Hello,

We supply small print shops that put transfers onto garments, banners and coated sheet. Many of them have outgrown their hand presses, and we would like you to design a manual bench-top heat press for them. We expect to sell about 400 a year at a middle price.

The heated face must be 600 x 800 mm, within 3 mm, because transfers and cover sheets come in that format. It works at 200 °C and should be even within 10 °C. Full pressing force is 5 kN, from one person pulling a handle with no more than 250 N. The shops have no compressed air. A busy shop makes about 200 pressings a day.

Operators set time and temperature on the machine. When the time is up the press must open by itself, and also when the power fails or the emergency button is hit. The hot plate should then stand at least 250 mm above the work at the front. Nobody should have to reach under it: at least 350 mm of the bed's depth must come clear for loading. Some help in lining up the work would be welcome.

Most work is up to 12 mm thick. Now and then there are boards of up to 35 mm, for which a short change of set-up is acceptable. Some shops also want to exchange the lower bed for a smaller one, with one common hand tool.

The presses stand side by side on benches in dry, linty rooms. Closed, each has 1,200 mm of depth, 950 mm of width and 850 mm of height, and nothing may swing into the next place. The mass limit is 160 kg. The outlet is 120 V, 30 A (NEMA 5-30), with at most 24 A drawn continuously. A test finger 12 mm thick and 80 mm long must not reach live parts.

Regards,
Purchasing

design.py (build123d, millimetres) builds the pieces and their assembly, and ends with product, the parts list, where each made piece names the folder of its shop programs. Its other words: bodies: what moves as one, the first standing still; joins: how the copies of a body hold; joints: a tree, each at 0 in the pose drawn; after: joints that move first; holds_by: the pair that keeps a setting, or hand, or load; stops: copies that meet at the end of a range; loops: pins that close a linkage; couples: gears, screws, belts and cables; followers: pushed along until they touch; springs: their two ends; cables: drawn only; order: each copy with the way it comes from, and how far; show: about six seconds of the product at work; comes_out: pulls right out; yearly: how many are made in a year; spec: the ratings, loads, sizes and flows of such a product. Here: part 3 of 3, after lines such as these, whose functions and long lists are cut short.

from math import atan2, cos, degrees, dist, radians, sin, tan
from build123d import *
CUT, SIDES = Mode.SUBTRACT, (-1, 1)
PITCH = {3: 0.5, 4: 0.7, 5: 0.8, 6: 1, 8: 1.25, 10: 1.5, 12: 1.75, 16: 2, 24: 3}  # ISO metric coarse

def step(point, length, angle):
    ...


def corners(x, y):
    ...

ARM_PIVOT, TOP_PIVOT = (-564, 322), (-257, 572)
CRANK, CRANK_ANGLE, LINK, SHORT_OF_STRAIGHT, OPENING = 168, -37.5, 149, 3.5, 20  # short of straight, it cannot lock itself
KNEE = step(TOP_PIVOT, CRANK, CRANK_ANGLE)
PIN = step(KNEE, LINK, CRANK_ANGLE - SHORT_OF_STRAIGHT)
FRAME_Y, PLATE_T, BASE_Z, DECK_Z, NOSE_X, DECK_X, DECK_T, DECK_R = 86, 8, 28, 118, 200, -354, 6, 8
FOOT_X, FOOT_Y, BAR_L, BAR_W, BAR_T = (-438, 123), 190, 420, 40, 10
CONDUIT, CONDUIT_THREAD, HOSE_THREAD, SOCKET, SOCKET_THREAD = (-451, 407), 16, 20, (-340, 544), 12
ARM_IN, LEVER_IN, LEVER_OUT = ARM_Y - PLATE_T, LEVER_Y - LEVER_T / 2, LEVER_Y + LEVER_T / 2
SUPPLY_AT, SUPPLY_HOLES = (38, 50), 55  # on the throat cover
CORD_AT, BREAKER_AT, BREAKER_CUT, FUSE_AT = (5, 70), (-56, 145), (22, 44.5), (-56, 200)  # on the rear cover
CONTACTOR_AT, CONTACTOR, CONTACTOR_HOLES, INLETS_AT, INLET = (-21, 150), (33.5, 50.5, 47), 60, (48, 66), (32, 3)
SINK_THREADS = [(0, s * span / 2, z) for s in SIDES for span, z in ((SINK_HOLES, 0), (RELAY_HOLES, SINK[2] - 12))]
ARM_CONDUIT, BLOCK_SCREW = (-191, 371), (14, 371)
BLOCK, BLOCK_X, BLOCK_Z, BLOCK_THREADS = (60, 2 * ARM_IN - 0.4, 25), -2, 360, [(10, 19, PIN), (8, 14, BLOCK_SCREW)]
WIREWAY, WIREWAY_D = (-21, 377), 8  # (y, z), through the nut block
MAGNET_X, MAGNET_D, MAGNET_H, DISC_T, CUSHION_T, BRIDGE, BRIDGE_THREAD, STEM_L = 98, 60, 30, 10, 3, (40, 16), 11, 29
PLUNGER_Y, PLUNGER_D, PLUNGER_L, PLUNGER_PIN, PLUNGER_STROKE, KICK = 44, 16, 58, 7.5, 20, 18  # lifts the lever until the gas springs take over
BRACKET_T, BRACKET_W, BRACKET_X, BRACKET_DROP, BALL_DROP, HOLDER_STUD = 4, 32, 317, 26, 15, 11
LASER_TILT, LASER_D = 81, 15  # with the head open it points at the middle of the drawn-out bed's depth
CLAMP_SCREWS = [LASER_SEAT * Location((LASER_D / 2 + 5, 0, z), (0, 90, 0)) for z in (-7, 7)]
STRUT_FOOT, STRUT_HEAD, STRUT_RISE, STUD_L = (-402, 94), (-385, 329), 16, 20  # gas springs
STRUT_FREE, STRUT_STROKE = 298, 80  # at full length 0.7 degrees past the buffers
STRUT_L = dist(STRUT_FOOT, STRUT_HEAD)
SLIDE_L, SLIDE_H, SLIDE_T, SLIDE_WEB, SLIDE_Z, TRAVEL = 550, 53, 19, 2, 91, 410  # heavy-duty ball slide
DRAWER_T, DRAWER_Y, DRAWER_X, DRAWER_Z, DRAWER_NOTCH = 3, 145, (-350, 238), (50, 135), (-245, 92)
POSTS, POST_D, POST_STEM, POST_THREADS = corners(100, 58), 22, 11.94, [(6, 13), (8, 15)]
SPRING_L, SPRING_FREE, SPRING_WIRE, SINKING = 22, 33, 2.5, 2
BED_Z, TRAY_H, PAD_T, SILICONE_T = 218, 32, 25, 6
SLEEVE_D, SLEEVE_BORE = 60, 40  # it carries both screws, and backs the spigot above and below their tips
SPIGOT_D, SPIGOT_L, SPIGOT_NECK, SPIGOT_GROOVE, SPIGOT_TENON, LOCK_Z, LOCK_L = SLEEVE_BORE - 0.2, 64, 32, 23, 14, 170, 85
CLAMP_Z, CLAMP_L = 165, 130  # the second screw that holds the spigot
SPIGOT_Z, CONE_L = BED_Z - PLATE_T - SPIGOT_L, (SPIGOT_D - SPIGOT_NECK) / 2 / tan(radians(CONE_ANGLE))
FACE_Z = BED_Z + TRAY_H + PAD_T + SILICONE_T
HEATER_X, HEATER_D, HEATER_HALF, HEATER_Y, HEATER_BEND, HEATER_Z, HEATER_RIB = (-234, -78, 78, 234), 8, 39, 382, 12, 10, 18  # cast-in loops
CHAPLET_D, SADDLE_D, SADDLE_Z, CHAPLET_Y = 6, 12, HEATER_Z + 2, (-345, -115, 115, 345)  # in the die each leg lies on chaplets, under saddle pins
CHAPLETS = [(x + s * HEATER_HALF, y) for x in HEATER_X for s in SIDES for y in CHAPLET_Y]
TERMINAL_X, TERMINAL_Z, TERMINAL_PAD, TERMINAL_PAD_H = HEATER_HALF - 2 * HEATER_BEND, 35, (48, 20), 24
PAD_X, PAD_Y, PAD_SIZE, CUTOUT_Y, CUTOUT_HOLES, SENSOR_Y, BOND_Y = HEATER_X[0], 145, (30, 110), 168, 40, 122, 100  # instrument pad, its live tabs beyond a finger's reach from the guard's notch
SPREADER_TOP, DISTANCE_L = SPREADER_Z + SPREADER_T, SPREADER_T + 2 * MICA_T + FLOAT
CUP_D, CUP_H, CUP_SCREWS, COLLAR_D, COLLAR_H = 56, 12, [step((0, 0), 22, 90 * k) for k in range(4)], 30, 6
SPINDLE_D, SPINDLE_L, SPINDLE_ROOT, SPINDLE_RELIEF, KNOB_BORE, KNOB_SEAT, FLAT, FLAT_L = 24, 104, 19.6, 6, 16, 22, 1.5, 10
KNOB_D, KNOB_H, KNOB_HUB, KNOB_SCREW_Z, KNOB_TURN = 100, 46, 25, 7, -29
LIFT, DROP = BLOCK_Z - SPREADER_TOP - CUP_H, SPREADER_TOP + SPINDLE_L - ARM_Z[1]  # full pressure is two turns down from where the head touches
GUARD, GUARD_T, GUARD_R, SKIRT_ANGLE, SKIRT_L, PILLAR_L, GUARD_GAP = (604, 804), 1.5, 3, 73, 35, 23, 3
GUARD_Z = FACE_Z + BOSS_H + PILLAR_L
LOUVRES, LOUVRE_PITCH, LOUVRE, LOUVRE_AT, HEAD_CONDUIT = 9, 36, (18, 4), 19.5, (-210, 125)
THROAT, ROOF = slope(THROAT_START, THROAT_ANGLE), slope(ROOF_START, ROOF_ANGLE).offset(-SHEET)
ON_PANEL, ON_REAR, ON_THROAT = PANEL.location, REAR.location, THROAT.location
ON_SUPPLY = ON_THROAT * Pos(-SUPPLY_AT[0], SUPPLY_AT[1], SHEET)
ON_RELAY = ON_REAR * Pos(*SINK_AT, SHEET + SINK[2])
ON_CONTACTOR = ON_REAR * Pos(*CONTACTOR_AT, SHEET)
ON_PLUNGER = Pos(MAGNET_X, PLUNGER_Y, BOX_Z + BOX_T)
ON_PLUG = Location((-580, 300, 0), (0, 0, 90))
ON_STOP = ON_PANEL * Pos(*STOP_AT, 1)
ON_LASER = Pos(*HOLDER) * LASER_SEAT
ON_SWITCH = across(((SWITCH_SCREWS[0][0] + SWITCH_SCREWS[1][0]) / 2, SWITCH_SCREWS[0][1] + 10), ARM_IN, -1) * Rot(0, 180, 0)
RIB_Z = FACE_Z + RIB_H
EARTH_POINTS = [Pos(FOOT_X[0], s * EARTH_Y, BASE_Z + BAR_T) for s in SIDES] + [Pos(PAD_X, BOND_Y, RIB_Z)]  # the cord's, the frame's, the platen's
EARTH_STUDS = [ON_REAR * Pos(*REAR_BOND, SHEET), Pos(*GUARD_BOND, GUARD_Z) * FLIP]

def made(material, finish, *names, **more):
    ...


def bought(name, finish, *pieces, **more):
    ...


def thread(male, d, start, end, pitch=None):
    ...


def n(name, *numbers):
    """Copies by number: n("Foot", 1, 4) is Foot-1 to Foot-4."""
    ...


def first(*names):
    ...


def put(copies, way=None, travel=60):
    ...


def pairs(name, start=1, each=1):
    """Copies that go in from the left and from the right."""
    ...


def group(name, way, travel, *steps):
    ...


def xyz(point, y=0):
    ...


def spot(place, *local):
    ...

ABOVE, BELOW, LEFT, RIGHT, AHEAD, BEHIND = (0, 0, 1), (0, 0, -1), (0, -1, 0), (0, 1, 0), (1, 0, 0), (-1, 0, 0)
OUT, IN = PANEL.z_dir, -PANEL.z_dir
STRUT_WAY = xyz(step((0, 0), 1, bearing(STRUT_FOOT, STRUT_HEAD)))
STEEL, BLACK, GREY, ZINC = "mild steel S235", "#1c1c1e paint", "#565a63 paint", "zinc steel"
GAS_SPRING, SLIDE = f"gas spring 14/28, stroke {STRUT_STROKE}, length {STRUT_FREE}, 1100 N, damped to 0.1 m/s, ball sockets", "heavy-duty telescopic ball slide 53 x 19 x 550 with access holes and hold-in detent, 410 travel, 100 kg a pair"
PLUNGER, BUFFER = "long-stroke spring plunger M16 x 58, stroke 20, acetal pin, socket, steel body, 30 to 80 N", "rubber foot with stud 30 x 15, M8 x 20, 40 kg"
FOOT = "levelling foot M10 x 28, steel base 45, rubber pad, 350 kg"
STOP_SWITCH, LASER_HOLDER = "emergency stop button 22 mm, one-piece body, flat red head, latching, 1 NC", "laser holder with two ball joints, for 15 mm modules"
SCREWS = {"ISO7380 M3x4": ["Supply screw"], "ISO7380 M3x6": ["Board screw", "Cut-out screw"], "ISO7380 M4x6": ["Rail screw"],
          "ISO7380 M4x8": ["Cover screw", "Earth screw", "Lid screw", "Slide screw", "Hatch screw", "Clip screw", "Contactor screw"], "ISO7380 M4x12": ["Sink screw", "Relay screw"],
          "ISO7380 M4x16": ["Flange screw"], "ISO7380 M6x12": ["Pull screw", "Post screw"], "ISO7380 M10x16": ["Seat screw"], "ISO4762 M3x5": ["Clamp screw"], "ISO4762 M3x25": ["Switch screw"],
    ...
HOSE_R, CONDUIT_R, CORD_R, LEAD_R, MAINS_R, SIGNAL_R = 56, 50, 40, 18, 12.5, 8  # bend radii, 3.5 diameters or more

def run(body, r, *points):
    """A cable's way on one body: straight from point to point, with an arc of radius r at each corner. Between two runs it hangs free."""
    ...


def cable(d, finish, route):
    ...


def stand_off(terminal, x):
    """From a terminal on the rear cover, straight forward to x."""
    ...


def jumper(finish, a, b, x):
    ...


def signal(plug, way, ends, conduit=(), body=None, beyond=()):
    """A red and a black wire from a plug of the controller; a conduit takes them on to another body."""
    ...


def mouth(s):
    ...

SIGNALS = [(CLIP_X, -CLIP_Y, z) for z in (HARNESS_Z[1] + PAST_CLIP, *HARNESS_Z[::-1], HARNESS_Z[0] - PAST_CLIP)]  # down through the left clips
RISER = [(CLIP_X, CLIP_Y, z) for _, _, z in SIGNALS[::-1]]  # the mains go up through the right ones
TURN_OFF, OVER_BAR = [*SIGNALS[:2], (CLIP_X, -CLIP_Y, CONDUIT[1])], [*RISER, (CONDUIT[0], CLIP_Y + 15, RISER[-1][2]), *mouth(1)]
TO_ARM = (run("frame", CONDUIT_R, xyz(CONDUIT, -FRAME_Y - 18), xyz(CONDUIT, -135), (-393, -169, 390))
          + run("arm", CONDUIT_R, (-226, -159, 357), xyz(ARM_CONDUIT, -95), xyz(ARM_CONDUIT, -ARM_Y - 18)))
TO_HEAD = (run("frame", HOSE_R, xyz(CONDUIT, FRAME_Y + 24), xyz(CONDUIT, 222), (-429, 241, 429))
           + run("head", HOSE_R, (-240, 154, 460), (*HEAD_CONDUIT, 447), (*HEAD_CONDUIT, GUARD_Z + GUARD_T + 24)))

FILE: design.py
LASER_LEAD = (run("frame", LEAD_R, xyz(SOCKET, -FRAME_Y - 31), xyz(SOCKET, -133), (-324, -139, 524))
              + run("arm", 150, (-200, -98, 360), (-160, -100, 351), (0, -112, 351), (180, -110, 355), (300, -112, 358), (338, -108, 370))
              + run("arm", LEAD_R, (368, -99, 381), spot(ON_LASER, 0, 0, 88), spot(ON_LASER, 0, 0, 47)))
IN_ARM = [xyz(ARM_CONDUIT, -ARM_IN), xyz(ARM_CONDUIT, 15 - ARM_IN), *[(x, *WIREWAY) for x in (-70, 50)]]
IN_HEAD = [(*HEAD_CONDUIT, GUARD_Z - z) for z in (0, 20)]
GLAND = spot(ON_REAR, *CORD_AT, 8)

CORD_EARTH, EARTH, PLATEN_EARTH, COVER_EARTH, GUARD_EARTH = [spot(p, 0, 0, 3) for p in EARTH_POINTS + EARTH_STUDS]
LIVE_IN, LIVE_OUT, NEUTRAL_IN, NEUTRAL_OUT = [spot(ON_REAR * Pos(*BREAKER_AT), *p, 49) for p in corners(5, 15)]
FUSE_IN, FUSE_OUT = [spot(ON_REAR * Pos(*FUSE_AT), *p) for p in ((0, -5, 24), (0, 0, 34))]
LOAD_1, CONTROL_3, LOAD_2, CONTROL_4 = [spot(ON_RELAY, *p, 26) for p in corners(13, 24)]
POLE_1_IN, POLE_1_OUT, COIL_1, POLE_2_IN, POLE_2_OUT, COIL_2 = [spot(ON_CONTACTOR, x, y, CONTACTOR[2] + 9) for x in (10, -10) for y in (-18, 0, 18)]
SUPPLY = [[spot(ON_SUPPLY, 7.6 * k, 32, z) for z in (42, 28)] for k in range(-2, 3)]  # L, N, earth, minus, plus
TO_SUPPLY, FROM_EARTH = [*RISER, (-440, 20, 490)], [EARTH, (-420, 5, 80), (-420, 5, 215)]
RODS = {s: [(x + s * TERMINAL_X, HEATER_Y, FACE_Z + TERMINAL_Z) for x in HEATER_X] for s in SIDES}
TABS = [(PAD_X + s * 6, CUTOUT_Y, RIB_Z + 22) for s in SIDES]
LIVE, NEUTRAL, GREEN = "black glass-fibre braid", "white glass-fibre braid", "green glass-fibre braid"  # 12 AWG nickel-plated, mica and glass for 450 C, with nickel ring terminals and receptacles


def head_wire(finish, start, *end):
    """A mains wire up the column and through the hose."""
    return cable(3.5, finish, run("frame", MAINS_R, *start, *OVER_BAR) + TO_HEAD + run("head", MAINS_R, *IN_HEAD, *end))


CABLES = [
    cable(14, "chrome", TO_ARM), cable(16, "#3a3a3c plastic", TO_HEAD), cable(5, "black silicone", LASER_LEAD),
    cable(11, "black rubber", run("frame", CORD_R, spot(ON_PLUG, -30, 0, 24), (-580, 245, 24), (-585, 190, 6), (-592, 95, 6), *stand_off(GLAND, -592)[::-1])),
    jumper(LIVE, GLAND, LIVE_IN, -454), jumper(NEUTRAL, GLAND, NEUTRAL_IN, -460), cable(3.5, GREEN, run("frame", MAINS_R, *stand_off(GLAND, -495), CORD_EARTH)),
    jumper(LIVE, LIVE_OUT, POLE_1_IN, -436), jumper(NEUTRAL, NEUTRAL_OUT, POLE_2_IN, -452), jumper(LIVE, POLE_1_OUT, LOAD_1, -428),
    head_wire(LIVE, [*stand_off(LOAD_2, -430), (-430, 35, 215)], TABS[1]), cable(3.5, LIVE, run("head", MAINS_R, TABS[0], RODS[-1][0])),
    head_wire(NEUTRAL, [*stand_off(POLE_2_OUT, -444), (-444, -21, 215)], RODS[1][0]),
    *[cable(3.5, colour, run("head", MAINS_R, a, (Vector(a) + Vector(b)) / 2 + Vector(0, 10 * s - 20, 8), b)) for s, colour in zip(SIDES, (LIVE, NEUTRAL)) for a, b in zip(RODS[s], RODS[s][1:])],
    head_wire(GREEN, FROM_EARTH, PLATEN_EARTH), cable(3.5, GREEN, run("head", MAINS_R, PLATEN_EARTH, GUARD_EARTH)), cable(3.5, GREEN, run("frame", MAINS_R, EARTH, (-455, -10, 68), COVER_EARTH)),
    cable(3.5, LIVE, run("frame", MAINS_R, *stand_off(LIVE_OUT, -460), (-460, FUSE_AT[0], 186), FUSE_IN)),
    *[cable(2, colour, run("frame", SIGNAL_R, *start, *TO_SUPPLY, *end))
      for colour, start, end in zip((LIVE, NEUTRAL, GREEN), (stand_off(FUSE_OUT, -475), [*stand_off(NEUTRAL_OUT, -464), (-464, -42, 215)], FROM_EARTH), SUPPLY)],
    *signal("supply", SUPPLY[4][:1], (SUPPLY[4][1], SUPPLY[3][1])),
    *signal("stop", [], [spot(ON_STOP, 5 * s, 0, -40) for s in SIDES]),
    *signal("relay", [*SIGNALS, (-440, 35, 225)], (CONTROL_3, CONTROL_4)),
    *signal("contactor", [*SIGNALS, (-455, -21, 200)], (COIL_1, COIL_2)),
    *signal("laser", [xyz(SOCKET, -55)], [(SOCKET[0] + 2 * s, 10 - FRAME_Y, SOCKET[1]) for s in SIDES]),
    *signal("magnet", TURN_OFF + mouth(-1), [(MAGNET_X - MAGNET_D / 2, 2 * s, 372) for s in SIDES], TO_ARM, "arm", IN_ARM),
    *signal("switch", TURN_OFF + mouth(-1), [spot(ON_SWITCH, 9, -14, 9 + 2 * s) for s in SIDES], TO_ARM, "arm", IN_ARM),
    cable(5, "white glass-fibre sleeving", run("frame", LEAD_R, *mouth(1)) + TO_HEAD + run("head", LEAD_R, IN_HEAD[0], (*HEAD_CONDUIT, GUARD_Z - 12))),  # round the thermocouple's lead, where it runs beside the mains
    *signal("sensor", [*TURN_OFF, xyz(CONDUIT, 20), mouth(1)[1]], [(PAD_X + 2 * s, SENSOR_Y, RIB_Z + 10) for s in SIDES], TO_HEAD, "head", IN_HEAD),
]

product = {
    "name": "Clamshell heat press 600 x 800, self-opening, with slide-out bed",
    "yearly": 400,
    "pieces": {
        **made(STEEL, GREY, "Left column plate", "Right column plate", "Deck", "Foot bar", "Stop bar", "Column floor", "Harness bar"),
        **made(STEEL, BLACK, "Arm top", "Magnet box", "Box lid", "Laser bracket", "Handle", "Top spacer", "Knee spacer", "Arm spacer", "Bridge", "Guide",
               "Drawer", "Post bush", "Runner", "Carrier", "Bed plate", "Spigot", "Long rib", "Cross rib", "Support"),
        **made("structural steel S355", BLACK, "Left arm plate", "Right arm plate", "Lever", "Link", "Spreader"),
        **made("steel DC01", BLACK, "Front cover", "Rear cover", "Throat cover", "Housing", "Hatch", "Panel", "Tray"),
        **made("aluminium 5754", BLACK, "Guard"),  # light, for the opening
        **made("alloy steel 42CrMo4", "blackened steel", "Pivot shaft", "Knee shaft"),
        **made("steel C45", ZINC, "Spindle", threads=[thread(True, SPINDLE_D, COLLAR_H + SPINDLE_RELIEF, SPINDLE_L)]),
        **made(STEEL, ZINC, "Nut block", threads=[thread(False, SPINDLE_D, 0, BLOCK[2])]),
        **made(STEEL, ZINC, "Armature"),
        **made("free-cutting steel 11SMnPb30", ZINC, "Strut seat"),
        **made("free-cutting steel 11SMnPb30", "blackened steel", "Swivel cup", "Post"),
        **made("stainless steel 304", "polished stainless steel", "Pull tube", "Pull plug"),
        **made("stainless steel 304", "stainless steel", "Distance sleeve"),
        **made("spring steel", "#c0201e paint", "Bed spring"),
        **made("aluminium A356", "#26262a paint", "Heat platen"),  # the coat is black PTFE
        **made("felt", "#ecece6 felt", "Pad"),  # needled recycled cotton for 220 C
        **made("silicone", "#8c8c8c rubber", "Top sheet"),  # a heat-press grade for 260 C
        **made("rubber EPDM", "black rubber", "Cushion"),
        **made("acrylic", "white plastic", "Fascia"),
        **made("FR4", "green", "Controller board"),
        **made(STEEL, BLACK, "Spigot sleeve", threads=[thread(False, 10, *[(d / 2, 0, LOCK_Z - SPIGOT_Z) for d in (SLEEVE_D, SLEEVE_BORE)]),
                                                       thread(False, 8, *[(0, -d / 2, CLAMP_Z - SPIGOT_Z) for d in (SLEEVE_D, SLEEVE_BORE)])]),
        **{piece: {"bought": name, "finish": ZINC} for name, pieces in SCREWS.items() for piece in pieces},
        **bought("ISO4762 M16x45", "stainless steel", "Platen screw", material="stainless steel 304"),
        **bought("silicone cap, bore 24, 15 deep, wall 2, 300 C", "black rubber", "Screw cap", material="silicone"),
        **bought(f"cap screw DIN 912, M8 x {CLAMP_L}, fully threaded, 8.8", ZINC, "Spigot screw", threads=[thread(True, 8, 0, -CLAMP_L)]),
        **bought("ISO4762 M8x40", "blackened steel", "Guard screw"),
        **bought("ISO7089 M8", "blackened steel", "Guard washer"),
        **bought(f"stainless spacer sleeve 8.4 x 16 x {PILLAR_L}", "stainless steel", "Guard spacer"),
        **bought("shoulder screw ISO 7379, 12 f9 x 20, M10, 12.9", "blackened steel", "Link pin", threads=[thread(True, 10, 0, -16)]),
        **bought("flanged composite bush 16 x 18 x 7, flange 24, PTFE-lined", "tin-plated steel", "Pivot bush", grams=4),
        **bought("flanged composite bush 12 x 14 x 7, flange 20", "tin-plated steel", "Pin bush", grams=3),
        **bought(PLUNGER, "blackened steel", "Plunger body", grams=55, threads=[thread(True, PLUNGER_D, 0, PLUNGER_L)]),
        **bought(PLUNGER, "white plastic", "Plunger pin", material="acetal (POM)"),
        **bought(BUFFER, "black rubber", "Buffer", material="rubber"),
        **bought(BUFFER, ZINC, "Buffer stud", threads=[thread(True, 8, 0, 20)]),
        **bought("nylon P-clip 12 mm, 10 wide, M4, black", "black plastic", "Cable clip", material="PA6", grams=1),
        **bought(FOOT, "chrome", "Foot", grams=90, threads=[thread(True, 10, 20, BASE_Z + BAR_T + 10)]),
        **bought(FOOT, "black rubber", "Foot pad", material="rubber"),
        **bought("tube grip, bore 26 x 152, closed end", "#3c3c3e rubber", "Grip", material="rubber"),
        **bought("five-lobe knob 100, steel hub with bore 16", "black plastic", "Knob", material="bakelite", grams=190, threads=[thread(False, 6, (8, 0, KNOB_SCREW_Z), (17, 0, KNOB_SCREW_Z))]),
        **bought("ball knob DIN 319 C40, M10, black", "black plastic", "Lock knob", material="bakelite", threads=[thread(False, 10, 0, 18)]),
        **bought(GAS_SPRING, ZINC, "Gas spring stud", threads=[thread(True, 10, 0, -STUD_L)]),
        **bought(GAS_SPRING, "chrome", "Gas spring rod", grams=220),
        **bought(GAS_SPRING, BLACK, "Gas spring tube", grams=280),
        **bought(SLIDE, ZINC, "Slide outer rail", "Slide inner rail", grams=800),
        **bought("tubular heating element 120 V 550 W, 8 mm loop for casting in, with ceramic beads and M4 terminals", "stainless steel", "Heater", grams=330),
        **bought(f"aluminium stem chaplet {CHAPLET_D} mm, cradled for an {HEATER_D} mm tube", "#26262a paint", "Chaplet", material="aluminium A356"),  # coated with the face
        **bought("glass-fibre insulation blanket, 12 thick, 550 C", "#e6dfc0 felt", "Insulation", grams=730),  # bought by the roll and cut with a knife
        **bought("mica insulating washer 22.5 x 40 x 3, 500 C", "#8d8778 ceramic", "Mica washer", grams=6),
        **bought("ceramic bimetal thermal cut-out, 3/4 inch disc, 250 C, opens when hot, manual reset, 25 A", "white ceramic", "Thermal cut-out", grams=18),
        **bought("screw-in thermocouple type K, M6, insulated junction, glass-braided lead", "stainless steel", "Thermocouple", threads=[thread(True, 6, 0, -8)]),
        **bought("holding electromagnet 60 x 30, 12 V 8 W, 700 N", "nickel", "Electromagnet", grams=550, threads=[thread(False, 8, 0, 14)]),
        **bought("inductive proximity switch 18 x 18 x 36, two-wire, 4 mm range", "orange plastic", "Closing switch", grams=30),
        **bought("cross-line laser module 15 x 66, red, 12 V, class 2", BLACK, "Laser", grams=30),
        **bought(LASER_HOLDER, ZINC, "Holder balls", threads=[thread(True, 5, (0, 0, 0), (-HOLDER_STUD, 0, 0))]),
        **bought(LASER_HOLDER, BLACK, "Holder body", grams=35, threads=[thread(False, 3, tuple(spot(p, 0, 0, -1.5)), tuple(spot(p, 0, 0, -5))) for p in CLAMP_SCREWS]),
        **bought("GX12 aviation socket and plug, 2 pins, 5 A", "nickel", "Laser connector", grams=20, threads=[thread(True, SOCKET_THREAD, 0, -10, 1)]),
        **bought("conduit fitting M16 x 1.5, brass", "nickel", "Conduit fitting", threads=[thread(True, CONDUIT_THREAD, 0, -8, 1.5)]),
        **bought("conduit fitting M20 x 1.5, brass", "nickel", "Head fitting", threads=[thread(True, HOSE_THREAD, 0, -8, 1.5)]),
        **bought("nylon cord gland M20 x 1.5, for an 11 mm cord", "black plastic", "Cord gland", grams=10, threads=[thread(True, 20, 0, -8, 1.5)]),
        **bought("mains plug NEMA 5-30P, 30 A 125 V, on a cord SJT 12/3, 25 A", "black plastic", "Mains plug", grams=140),
        **bought("hex lock nut M20x1.5, 24 across flats, 3 high", "nickel", "Gland nut", threads=[thread(False, 20, 0, 3, 1.5)]),
        **bought("rocker switch with circuit breaker, 2-pole, 25 A 125 V, cut-out 44.5 x 22", "black plastic", "Breaker switch", grams=35),
        **bought("panel fuse holder M12 x 1 with a fuse 5 x 20, T 1 A 250 V", "black plastic", "Fuse holder", grams=8, threads=[thread(True, 12, 0, -10, 1)]),
        **bought("fixing nut M12 x 1", "black plastic", "Fuse holder nut", grams=1, threads=[thread(False, 12, 0, 3, 1)]),
        **bought("solid state relay 120 V 40 A, control 12 V DC", "white plastic", "Solid state relay", grams=105),
        **bought("power relay, 2 poles, normally open, 25 A 250 V AC, coil 12 V DC 1.9 W, flange mount, 6.3 mm tabs", "black plastic", "Contactor", grams=90),
        **bought("heat sink for a solid state relay, 120 x 70 x 50, 1.5 K/W", "aluminium", "Heat sink", material="aluminium",
                 threads=[thread(False, 4, (x, y, z), (x, y, z + 12)) for x, y, z in SINK_THREADS]),
        **bought("mains power supply in a metal case, 120 V to 12 V DC, 25 W", "aluminium", "Power supply", grams=170,
                 threads=[thread(False, 3, (0, s * SUPPLY_HOLES / 2, 0), (0, s * SUPPLY_HOLES / 2, 3)) for s in SIDES]),
        **bought("backlit LCD module 82 x 52, I2C, 3.3 V", "#2b3a4a plastic", "Display", grams=45),
        **bought("tactile switch 6 x 6 x 13, through-hole, with round cap", "black plastic", "Key", grams=1),
        **bought("emergency stop legend ring 60, for 22 mm", "#f0e020 plastic", "Yellow ring", grams=3),
        **bought(STOP_SWITCH, "#38383c plastic", "Stop switch", grams=35, threads=[thread(True, 22, 0, -14, 1.5)]),
        **bought(STOP_SWITCH, "#d0141e plastic", "Stop button", grams=4),
        **bought("fixing nut M22 x 1.5", "black plastic", "Stop switch nut", grams=4, threads=[thread(False, 22, 0, 5, 1.5)]),
    },

    "bodies": {
        "frame": first("Left column plate"),
        "lever": [*n("Lever", 1, 2), *n("Grip", 1, 2), *n("Bridge washer", 1, 2), *n("Bridge screw", 1, 2), *n("Pivot washer", 5, 6), *n("Pivot nut", 5, 6), *n("Pivot bush", 1, 2),
                  *first("Handle", "Bridge", "Armature", "Cushion", "Armature washer", "Armature nut", "Knee shaft", "Knee spacer", "Plunger body", "Plunger nut")],
        "plunger pin": first("Plunger pin"),
        "links": [*n("Link", 1, 2), *n("Pivot bush", 3, 4), *n("Pin bush", 1, 2)],
        "arm": [*first("Left arm plate", "Right arm plate", "Arm top", "Nut block", "Magnet box", "Box lid", "Electromagnet", "Magnet screw", "Closing switch",
                       "Laser bracket", "Holder balls", "Holder body", "Holder nut", "Laser"), "Conduit fitting-2", *n("Pivot bush", 5, 6), *n("Gas spring stud", 3, 4), *n("Pivot washer", 7, 8),
                *[c for name in ("Block washer", "Block screw", "Link pin", "Outer shim", "Stud nut", "Lid screw", "Switch screw", "Clamp screw", "Bracket screw", "Box screw")
                  for c in n(name, 1, 2)], *n("Box washer", 1, 4)],
        "head": [*first("Heat platen", "Spreader", "Swivel cup", "Thermal cut-out", "Thermocouple", "Insulation", "Guard", "Head fitting"), "Gland nut-2",
                 "Earth lock washer-3", "Earth screw-3", "Earth lock washer-5", "Earth stud-2", "Earth nut-2",
                 *n("Guide", 1, 2), *n("Cut-out screw", 1, 2), *n("Mica washer", 1, 8), *n("Chaplet", 1, len(CHAPLETS)),
                 *[c for name in ("Heater", "Cup screw", "Distance sleeve", "Platen washer", "Lock washer", "Platen screw", "Guard spacer", "Guard washer", "Guard screw", "Screw cap") for c in n(name, 1, 4)]],
        "spindle": first("Spindle", "Knob", "Knob screw"),
        "strut rods": n("Gas spring rod", 1, 2),
        "strut tubes": n("Gas spring tube", 1, 2),
        "drawer": [*first("Drawer", "Pull tube"), *[c for name in ("Slide inner rail", "Runner", "Pull plug", "Pull screw") for c in n(name, 1, 2)],
                   *[c for name in ("Rail screw", "Runner washer", "Runner lock washer", "Runner screw", "Runner nut") for c in n(name, 1, 6)], *n("Post bush", 1, 4), *n("Bed spring", 1, 4)],
        "carrier": [*first("Support", "Spigot sleeve", "Carrier"), *[c for name in ("Post", "Post washer", "Post screw", "Carrier screw") for c in n(name, 1, 4)]],
        "lock": first("Lock rod", "Rod nut", "Lock knob"),
        "spigot screw": first("Spigot screw"),
        "bed": [*first("Spigot", "Bed plate", "Tray", "Pad", "Top sheet"), *n("Cross rib", 1, 2), *n("Long rib", 1, 4)],
        "stop button": first("Stop button"),
    },
    # Welds are MIG fillets, stitched on 2 mm sheet; the spigot is welded on top of the bed plate.
    # Spindle and posts are greased; link pins, cap nuts and bridge screws have threadlocker, which is no join here
    "joins": [
        *[[f"{side} column plate-1", c, "weld"] for side in ("Left", "Right") for c in ("Deck-1", "Stop bar-1", "Column floor-1", *n("Foot bar", 1, 2), *n("Harness bar", 1, 2))],
        *[[f"{side} arm plate-1", "Arm top-1", "weld"] for side in ("Left", "Right")],
        *[[c, "Handle-1", "weld"] for c in n("Lever", 1, 2)], *[[c, "Spreader-1", "weld"] for c in n("Guide", 1, 2)],
        *[[c, "Tray-1", "weld"] for c in n("Long rib", 1, 4) + n("Cross rib", 1, 2)], *[[c, "Bed plate-1", "weld"] for c in n("Cross rib", 1, 2)],
        *[[a, b, "weld"] for a in n("Long rib", 1, 4) for b in n("Cross rib", 1, 2)],
        ["Spigot-1", "Bed plate-1", "weld"], *[[c, "Carrier-1", "weld"] for c in first("Spigot sleeve", "Support")], ["Panel-1", "Housing-1", "weld"], *[[c, "Drawer-1", "weld"] for c in n("Post bush", 1, 4)],
        *[[c, "Heat platen-1", "overmould"] for c in n("Heater", 1, 4) + n("Chaplet", 1, len(CHAPLETS))],  # cast in
        *[[a, b, "press"] for a, b in zip(n("Pivot bush", 1, 6) + n("Pin bush", 1, 2), n("Lever", 1, 2) + n("Link", 1, 2) + first("Left arm plate", "Right arm plate") + n("Link", 1, 2))],
        *[[a, b, "press"] for a, b in zip(n("Screw cap", 1, 4), n("Platen screw", 1, 4))],
        *[[c, "Handle-1", "press"] for c in n("Grip", 1, 2)], *[[c, "Panel-1", "press"] for c in n("Standoff", 1, 4)],
        *[[c, "Throat cover-1", "press"] for c in n("Clinch nut", 1, 4)], *[[c, "Rear cover-1", "press"] for c in ("Earth stud-1", *n("Clinch nut", 5, 8))],
        *[[c, "Housing-1", "press"] for c in n("Clinch nut", 9, 12)], ["Earth stud-2", "Guard-1", "press"],
        *[[c, "Controller board-1", "solder"] for c in ("Display-1", *n("Key", 1, 4))],
        ["Fascia-1", "Panel-1", "glue"], ["Top sheet-1", "Pad-1", "rests"], ["Insulation-1", "Heat platen-1", "rests"], ["Breaker switch-1", "Rear cover-1", "snap"],
        ["Pad-1", "Tray-1", "rests"],  # it lifts out for work over 15 thick
    ],

    "joints": [
        {"name": "handle", "type": "hinge", "on": "frame", "moves": "lever", "at": xyz(TOP_PIVOT), "axis": LEFT},
        {"name": "kick", "type": "slide", "on": "lever", "moves": "plunger pin", "at": spot(ON_PLUNGER), "axis": BELOW, "range": [0, KICK]},
        {"name": "knee", "type": "hinge", "on": "lever", "moves": "links", "at": xyz(KNEE), "axis": LEFT},
        {"name": "opening", "type": "hinge", "on": "frame", "moves": "arm", "at": xyz(ARM_PIVOT), "axis": LEFT, "range": [0, OPENING],
         "holds_by": first("Electromagnet", "Armature")},
        {"name": "strut swing", "type": "hinge", "on": "frame", "moves": "strut rods", "at": xyz(STRUT_FOOT), "axis": LEFT},
        {"name": "strut stroke", "type": "slide", "on": "strut rods", "moves": "strut tubes", "at": xyz(STRUT_HEAD), "axis": STRUT_WAY, "range": [STRUT_FREE - STRUT_STROKE - STRUT_L, STRUT_FREE - STRUT_L]},
        {"name": "head height", "type": "slide", "on": "arm", "moves": "head", "at": [0, 0, BLOCK_Z], "axis": ABOVE, "range": [-DROP, LIFT], "after": {"opening": OPENING}},
        {"name": "pressure knob", "type": "hinge", "on": "head", "moves": "spindle", "at": [0, 0, SPREADER_TOP], "axis": ABOVE,
         "range": [360 * z / PITCH[SPINDLE_D] for z in (-DROP, LIFT)], "after": {"opening": OPENING}},
        {"name": "slide-out", "type": "slide", "on": "frame", "moves": "drawer", "at": [NOSE_X, 0, SLIDE_Z], "axis": AHEAD, "range": [0, TRAVEL], "after": {"opening": OPENING}},
        {"name": "bed float", "type": "slide", "on": "drawer", "moves": "carrier", "at": [0, 0, DRAWER_Z[1]], "axis": ABOVE, "range": [-SINKING, 0]},
        {"name": "bed lock", "type": "screw", "on": "carrier", "moves": "lock", "at": [SLEEVE_D / 2, 0, LOCK_Z], "axis": AHEAD, "pitch": PITCH[10], "range": [0, 28 * 360], "comes_out": True},
        {"name": "bed clamp", "type": "screw", "on": "carrier", "moves": "spigot screw", "at": [0, -SLEEVE_D / 2, CLAMP_Z], "axis": LEFT, "pitch": PITCH[8], "range": [0, 34 * 360], "comes_out": True},
        {"name": "bed change", "type": "slide", "on": "carrier", "moves": "bed", "at": [0, 0, BED_Z], "axis": ABOVE, "range": [0, SPIGOT_L + 2], "comes_out": True, "holds_by": "hand",
         "after": {"opening": OPENING, "slide-out": TRAVEL, "bed lock": 4 * 360, "bed clamp": 4 * 360}},
        {"name": "emergency stop", "type": "slide", "on": "frame", "moves": "stop button", "at": spot(ON_STOP), "axis": IN, "range": [0, 4]},
    ],
    "loops": [{"between": ["links", "arm"], "at": xyz(PIN), "axis": LEFT}, {"between": ["strut tubes", "arm"], "at": xyz(STRUT_HEAD), "axis": LEFT}],
    "couples": [{"follows": "head height", "drive": "pressure knob", "ratio": PITCH[SPINDLE_D] / 360, "between": first("Nut block", "Spindle")}],
    "followers": [{"joint": "kick", "between": first("Plunger pin", "Magnet box"), "toward": 1}],
    "stops": [{"joint": "handle", "at": 0, "between": first("Armature", "Electromagnet")}, {"joint": "opening", "at": OPENING, "between": first("Left arm plate", "Buffer")},
              {"joint": "head height", "at": LIFT, "between": first("Swivel cup", "Nut block")}, {"joint": "head height", "at": -DROP, "between": first("Knob", "Arm top")},
              {"joint": "bed float", "at": -SINKING, "between": first("Support", "Deck")}, {"joint": "bed float", "at": 0, "between": first("Post washer", "Post bush")}],
    "springs": [{"copy": f"Bed spring-{k + 1}", "from": ["drawer", [*p, DRAWER_Z[1]]], "to": ["carrier", [*p, DRAWER_Z[1] + SPRING_L]]} for k, p in enumerate(POSTS)],
    "cables": CABLES,
    "order": [
        put(first("Deck")), put(first("Left column plate"), LEFT), put([*first("Stop bar", "Column floor"), *n("Harness bar", 1, 2)], RIGHT, 200),
        put(first("Right column plate"), RIGHT), put(n("Foot bar", 1, 2), BELOW), put(n("Foot", 1, 4) + n("Foot pad", 1, 4), BELOW), put(n("Foot nut", 1, 4), ABOVE), put(n("Earth lock washer", 1, 2), ABOVE), put(n("Earth screw", 1, 2), ABOVE),
        *[{"put": [f"Strut seat-{k}"], "path": [[0, 10 * way, 0], [-200, 0, 0]]} for k, way in ((1, 1), (2, -1))],
        *pairs("Seat washer"), *pairs("Seat lock washer"), *pairs("Seat screw"), put(first("Conduit fitting"), LEFT), put(["Head fitting-2"], RIGHT),
        put(first("Front cover"), AHEAD), *pairs("Cover screw", 1, 2),
        *[s for k, way, back in ((1, LEFT, RIGHT), (2, RIGHT, LEFT)) for s in (
            *group(f"slide {k}", way, 60, put([f"Runner-{k}"]), put([f"Slide {rail} rail-{k}" for rail in ("outer", "inner")], back), put(n("Rail screw", 3 * k - 2, 3 * k), back)),
            put(n("Slide screw", 4 * k - 3, 4 * k), way))],
        *group("drawer", ABOVE, 100, put(first("Drawer")), put(n("Post bush", 1, 4), BELOW),
               *group("pull bar", AHEAD, 60, put(first("Pull tube")), *pairs("Pull plug")), *pairs("Pull screw"), put(n("Bed spring", 1, 4), ABOVE),
               put(n("Post", 1, 4), ABOVE), put(n("Post washer", 1, 4), BELOW), put(n("Post screw", 1, 4), BELOW),
               # The carrier is screwed to the posts as they stand in their bushes
               *group("carrier", ABOVE, 100, put(first("Carrier")), put(first("Spigot sleeve"), BELOW), put(first("Support"), BELOW, 100)), put(n("Carrier screw", 1, 4), ABOVE)),
        *[put(n(name, 1, 6), ABOVE) for name in ("Runner washer", "Runner lock washer", "Runner screw")], put(n("Runner nut", 1, 6), BELOW),
        *group("bed", ABOVE, 80, put(first("Tray")), put(n("Long rib", 1, 4), BELOW), put(n("Cross rib", 1, 2), BELOW),
               *group("bed plate", BELOW, 60, put(first("Bed plate")), put(first("Spigot"), BELOW)), put(first("Pad"), ABOVE), put(first("Top sheet"), ABOVE)),
        *group("lock", AHEAD, 60, put(first("Lock rod")), put(first("Rod nut"), AHEAD), put(first("Lock knob"), AHEAD)), put(first("Spigot screw"), LEFT),
        *group("head and arm", AHEAD, 900,
               put(n("Heater", 1, 4)), put(n("Chaplet", 1, len(CHAPLETS)), BELOW), put(first("Heat platen"), BELOW),
               put([*first("Thermal cut-out", "Thermocouple"), "Earth lock washer-3"], ABOVE), put([*n("Cut-out screw", 1, 2), "Earth screw-3"], ABOVE),
               put(first("Insulation"), ABOVE), put(n("Distance sleeve", 1, 4), ABOVE), put(n("Mica washer", 1, 4), ABOVE),
               *group("spreader", ABOVE, 60, put(first("Spreader")), *pairs("Guide"), put(first("Spindle"), ABOVE), put(first("Swivel cup"), ABOVE, 140), put(n("Cup screw", 1, 4), BELOW)),
               put(n("Mica washer", 5, 8), ABOVE), *[put(n(name, 1, 4), ABOVE) for name in ("Platen washer", "Lock washer", "Platen screw", "Guard spacer")],
               *group("guard", ABOVE, 180, put(first("Guard")), put(["Head fitting-1", "Earth stud-2"], ABOVE), put(["Gland nut-2", "Earth lock washer-5"], BELOW), put(["Earth nut-2"], BELOW)),
               put(n("Guard washer", 1, 4), ABOVE), put(n("Guard screw", 1, 4), ABOVE), put(n("Screw cap", 1, 4), ABOVE), put(first("Nut block"), ABOVE, 120),
               *group("arm", ABOVE, 180, put(first("Arm top")), put(first("Left arm plate"), LEFT), put(first("Right arm plate"), RIGHT), *pairs("Pivot bush", 5), put(["Conduit fitting-2"], LEFT),
                      put(first("Closing switch"), ABOVE), put(n("Switch screw", 1, 2), RIGHT, 30),
                      *group("magnet box", BELOW, 60, put(first("Magnet box")), put(first("Electromagnet"), ABOVE), put(first("Magnet screw"), BELOW)),
                      put(first("Laser bracket"), LEFT), *pairs("Box washer", 1, 2), put(n("Bracket screw", 1, 2), LEFT), put(n("Box screw", 1, 2), RIGHT),
                      put(first("Holder balls", "Holder body"), AHEAD), put(first("Holder nut"), BEHIND), put(first("Box lid"), AHEAD), put(n("Lid screw", 1, 2), AHEAD)),
               *pairs("Block washer"), *pairs("Block screw"), put(first("Knob"), ABOVE), put(first("Knob screw"), (*step((0, 0), 1, KNOB_TURN), 0))),
        put(n("Arm spacer", 1, 2), BEHIND), put(first("Pivot shaft"), LEFT, 220),
        put(["Pivot washer-1"], LEFT), put(["Pivot washer-3"], RIGHT), put(["Pivot nut-1"], LEFT), put(["Pivot nut-3"], RIGHT),
        {"put": n("Stud nut", 1, 2), "path": [[-60, 0, 0], [0, 0, 300]]},
        *[{"put": [f"Gas spring stud-{k}", f"Gas spring stud-{k + 2}", f"Gas spring rod-{k}", f"Gas spring tube-{k}"], "path": [[0, (STUD_L + 2) * way, 0], [-60, 0, 0], [0, 0, 520]]}
          for k, way in ((1, 1), (2, -1))],
        put(n("Buffer", 1, 2) + n("Buffer stud", 1, 2), xyz(step((0, 0), 1, OPENING - 90)), 45), put(n("Cable clip", 1, 4), BEHIND), put(n("Clip screw", 1, 4), BEHIND),
        *group("lever", (1, 0, 1), 150, put(first("Handle")), put(n("Lever", 1, 2), BEHIND), *pairs("Pivot bush"), *pairs("Grip"),
               *group("bridge", ABOVE, 60, put(first("Bridge")), put(first("Plunger body", "Plunger pin"), ABOVE, 70),
                      *[put(first(name), BELOW) for name in ("Plunger nut", "Cushion", "Armature")], *[put(first(name), ABOVE) for name in ("Armature washer", "Armature nut")]),
               *pairs("Bridge washer"), *pairs("Bridge screw")),
        put(first("Top spacer"), ABOVE), put(["Pivot shaft-2"], LEFT, 220),
        put(["Pivot washer-2"], LEFT), put(["Pivot washer-4"], RIGHT), put(["Pivot nut-2"], LEFT), put(["Pivot nut-4"], RIGHT),
        *[s for k, way, back in ((1, LEFT, RIGHT), (2, RIGHT, LEFT)) for s in group(f"link {k}", ABOVE, 160, put([f"Link-{k}"]), put([f"Pivot bush-{k + 2}"], way), put([f"Pin bush-{k}"], back))],
        *pairs("Pivot washer", 7), *pairs("Outer shim"), *pairs("Link pin"),
        put(first("Knee spacer"), ABOVE), put(first("Knee shaft"), LEFT, 200), *pairs("Pivot washer", 5), *pairs("Pivot nut", 5),
        put(first("Laser"), xyz(step((0, 0), 1, LASER_TILT))), put(n("Clamp screw", 1, 2), xyz(step((0, 0), 1, LASER_TILT - 90)), 15),
        *group("throat", ABOVE, 160, put(first("Throat cover")), put(n("Clinch nut", 1, 2), RIGHT), put(n("Clinch nut", 3, 4), LEFT),
               put(first("Power supply"), THROAT.z_dir), put(n("Supply screw", 1, 2), -THROAT.z_dir)), *pairs("Flange screw", 1, 2),
        put(first("Laser connector"), LEFT),
        *group("rear", BEHIND, 150, put(first("Rear cover")), put(["Clinch nut-5"], RIGHT), put(["Clinch nut-6"], LEFT),
               put(first("Earth stud", "Breaker switch", "Fuse holder", "Cord gland") + n("Clinch nut", 7, 8), BEHIND),
               put([*first("Gland nut", "Fuse holder nut", "Heat sink"), "Earth lock washer-4"], AHEAD), put(first("Earth nut"), AHEAD),
               put(n("Sink screw", 1, 2), BEHIND), put(first("Solid state relay", "Contactor"), AHEAD), put(n("Relay screw", 1, 2) + n("Contactor screw", 1, 2), AHEAD)),
        *pairs("Cover screw", 5, 2), *pairs("Flange screw", 5),
        *group("housing", ABOVE, 280, put(first("Housing")), put(first("Panel"), OUT), put(n("Standoff", 1, 4), OUT), put(n("Clinch nut", 9, 12), -ROOF.z_dir, 10),
               put(first("Fascia", "Yellow ring"), OUT), *group("controller", IN, 220, put(first("Controller board")), put(["Display-1", *n("Key", 1, 4)], OUT)), put(n("Board screw", 1, 4), IN, 200),
               put(first("Stop switch", "Stop button"), OUT), put(first("Stop switch nut"), IN)),
        *pairs("Cover screw", 9, 2), put(first("Hatch"), ROOF.z_dir), put(n("Hatch screw", 1, 4), ROOF.z_dir),
        put(first("Mains plug"), ABOVE),
    ],
    "show": [{"move": {"opening": OPENING}, "seconds": 1.4}, {"move": {"slide-out": TRAVEL}, "seconds": 1.2},
             {"move": {"slide-out": 0}, "seconds": 1.2}, {"move": {"opening": 0}, "seconds": 1.4}, {"light": True, "seconds": 1}],
    "spec": {"volts": 120, "watts": 2200, "hot": {c: 250 for c in n("Heater", 1, 4)}, "loads": [{"joint": "handle", "newtons": 250}],
             "work": [{"drive": "pressure knob", "by": "hand", "out": "head height", "travel": DROP + LIFT}]},
}
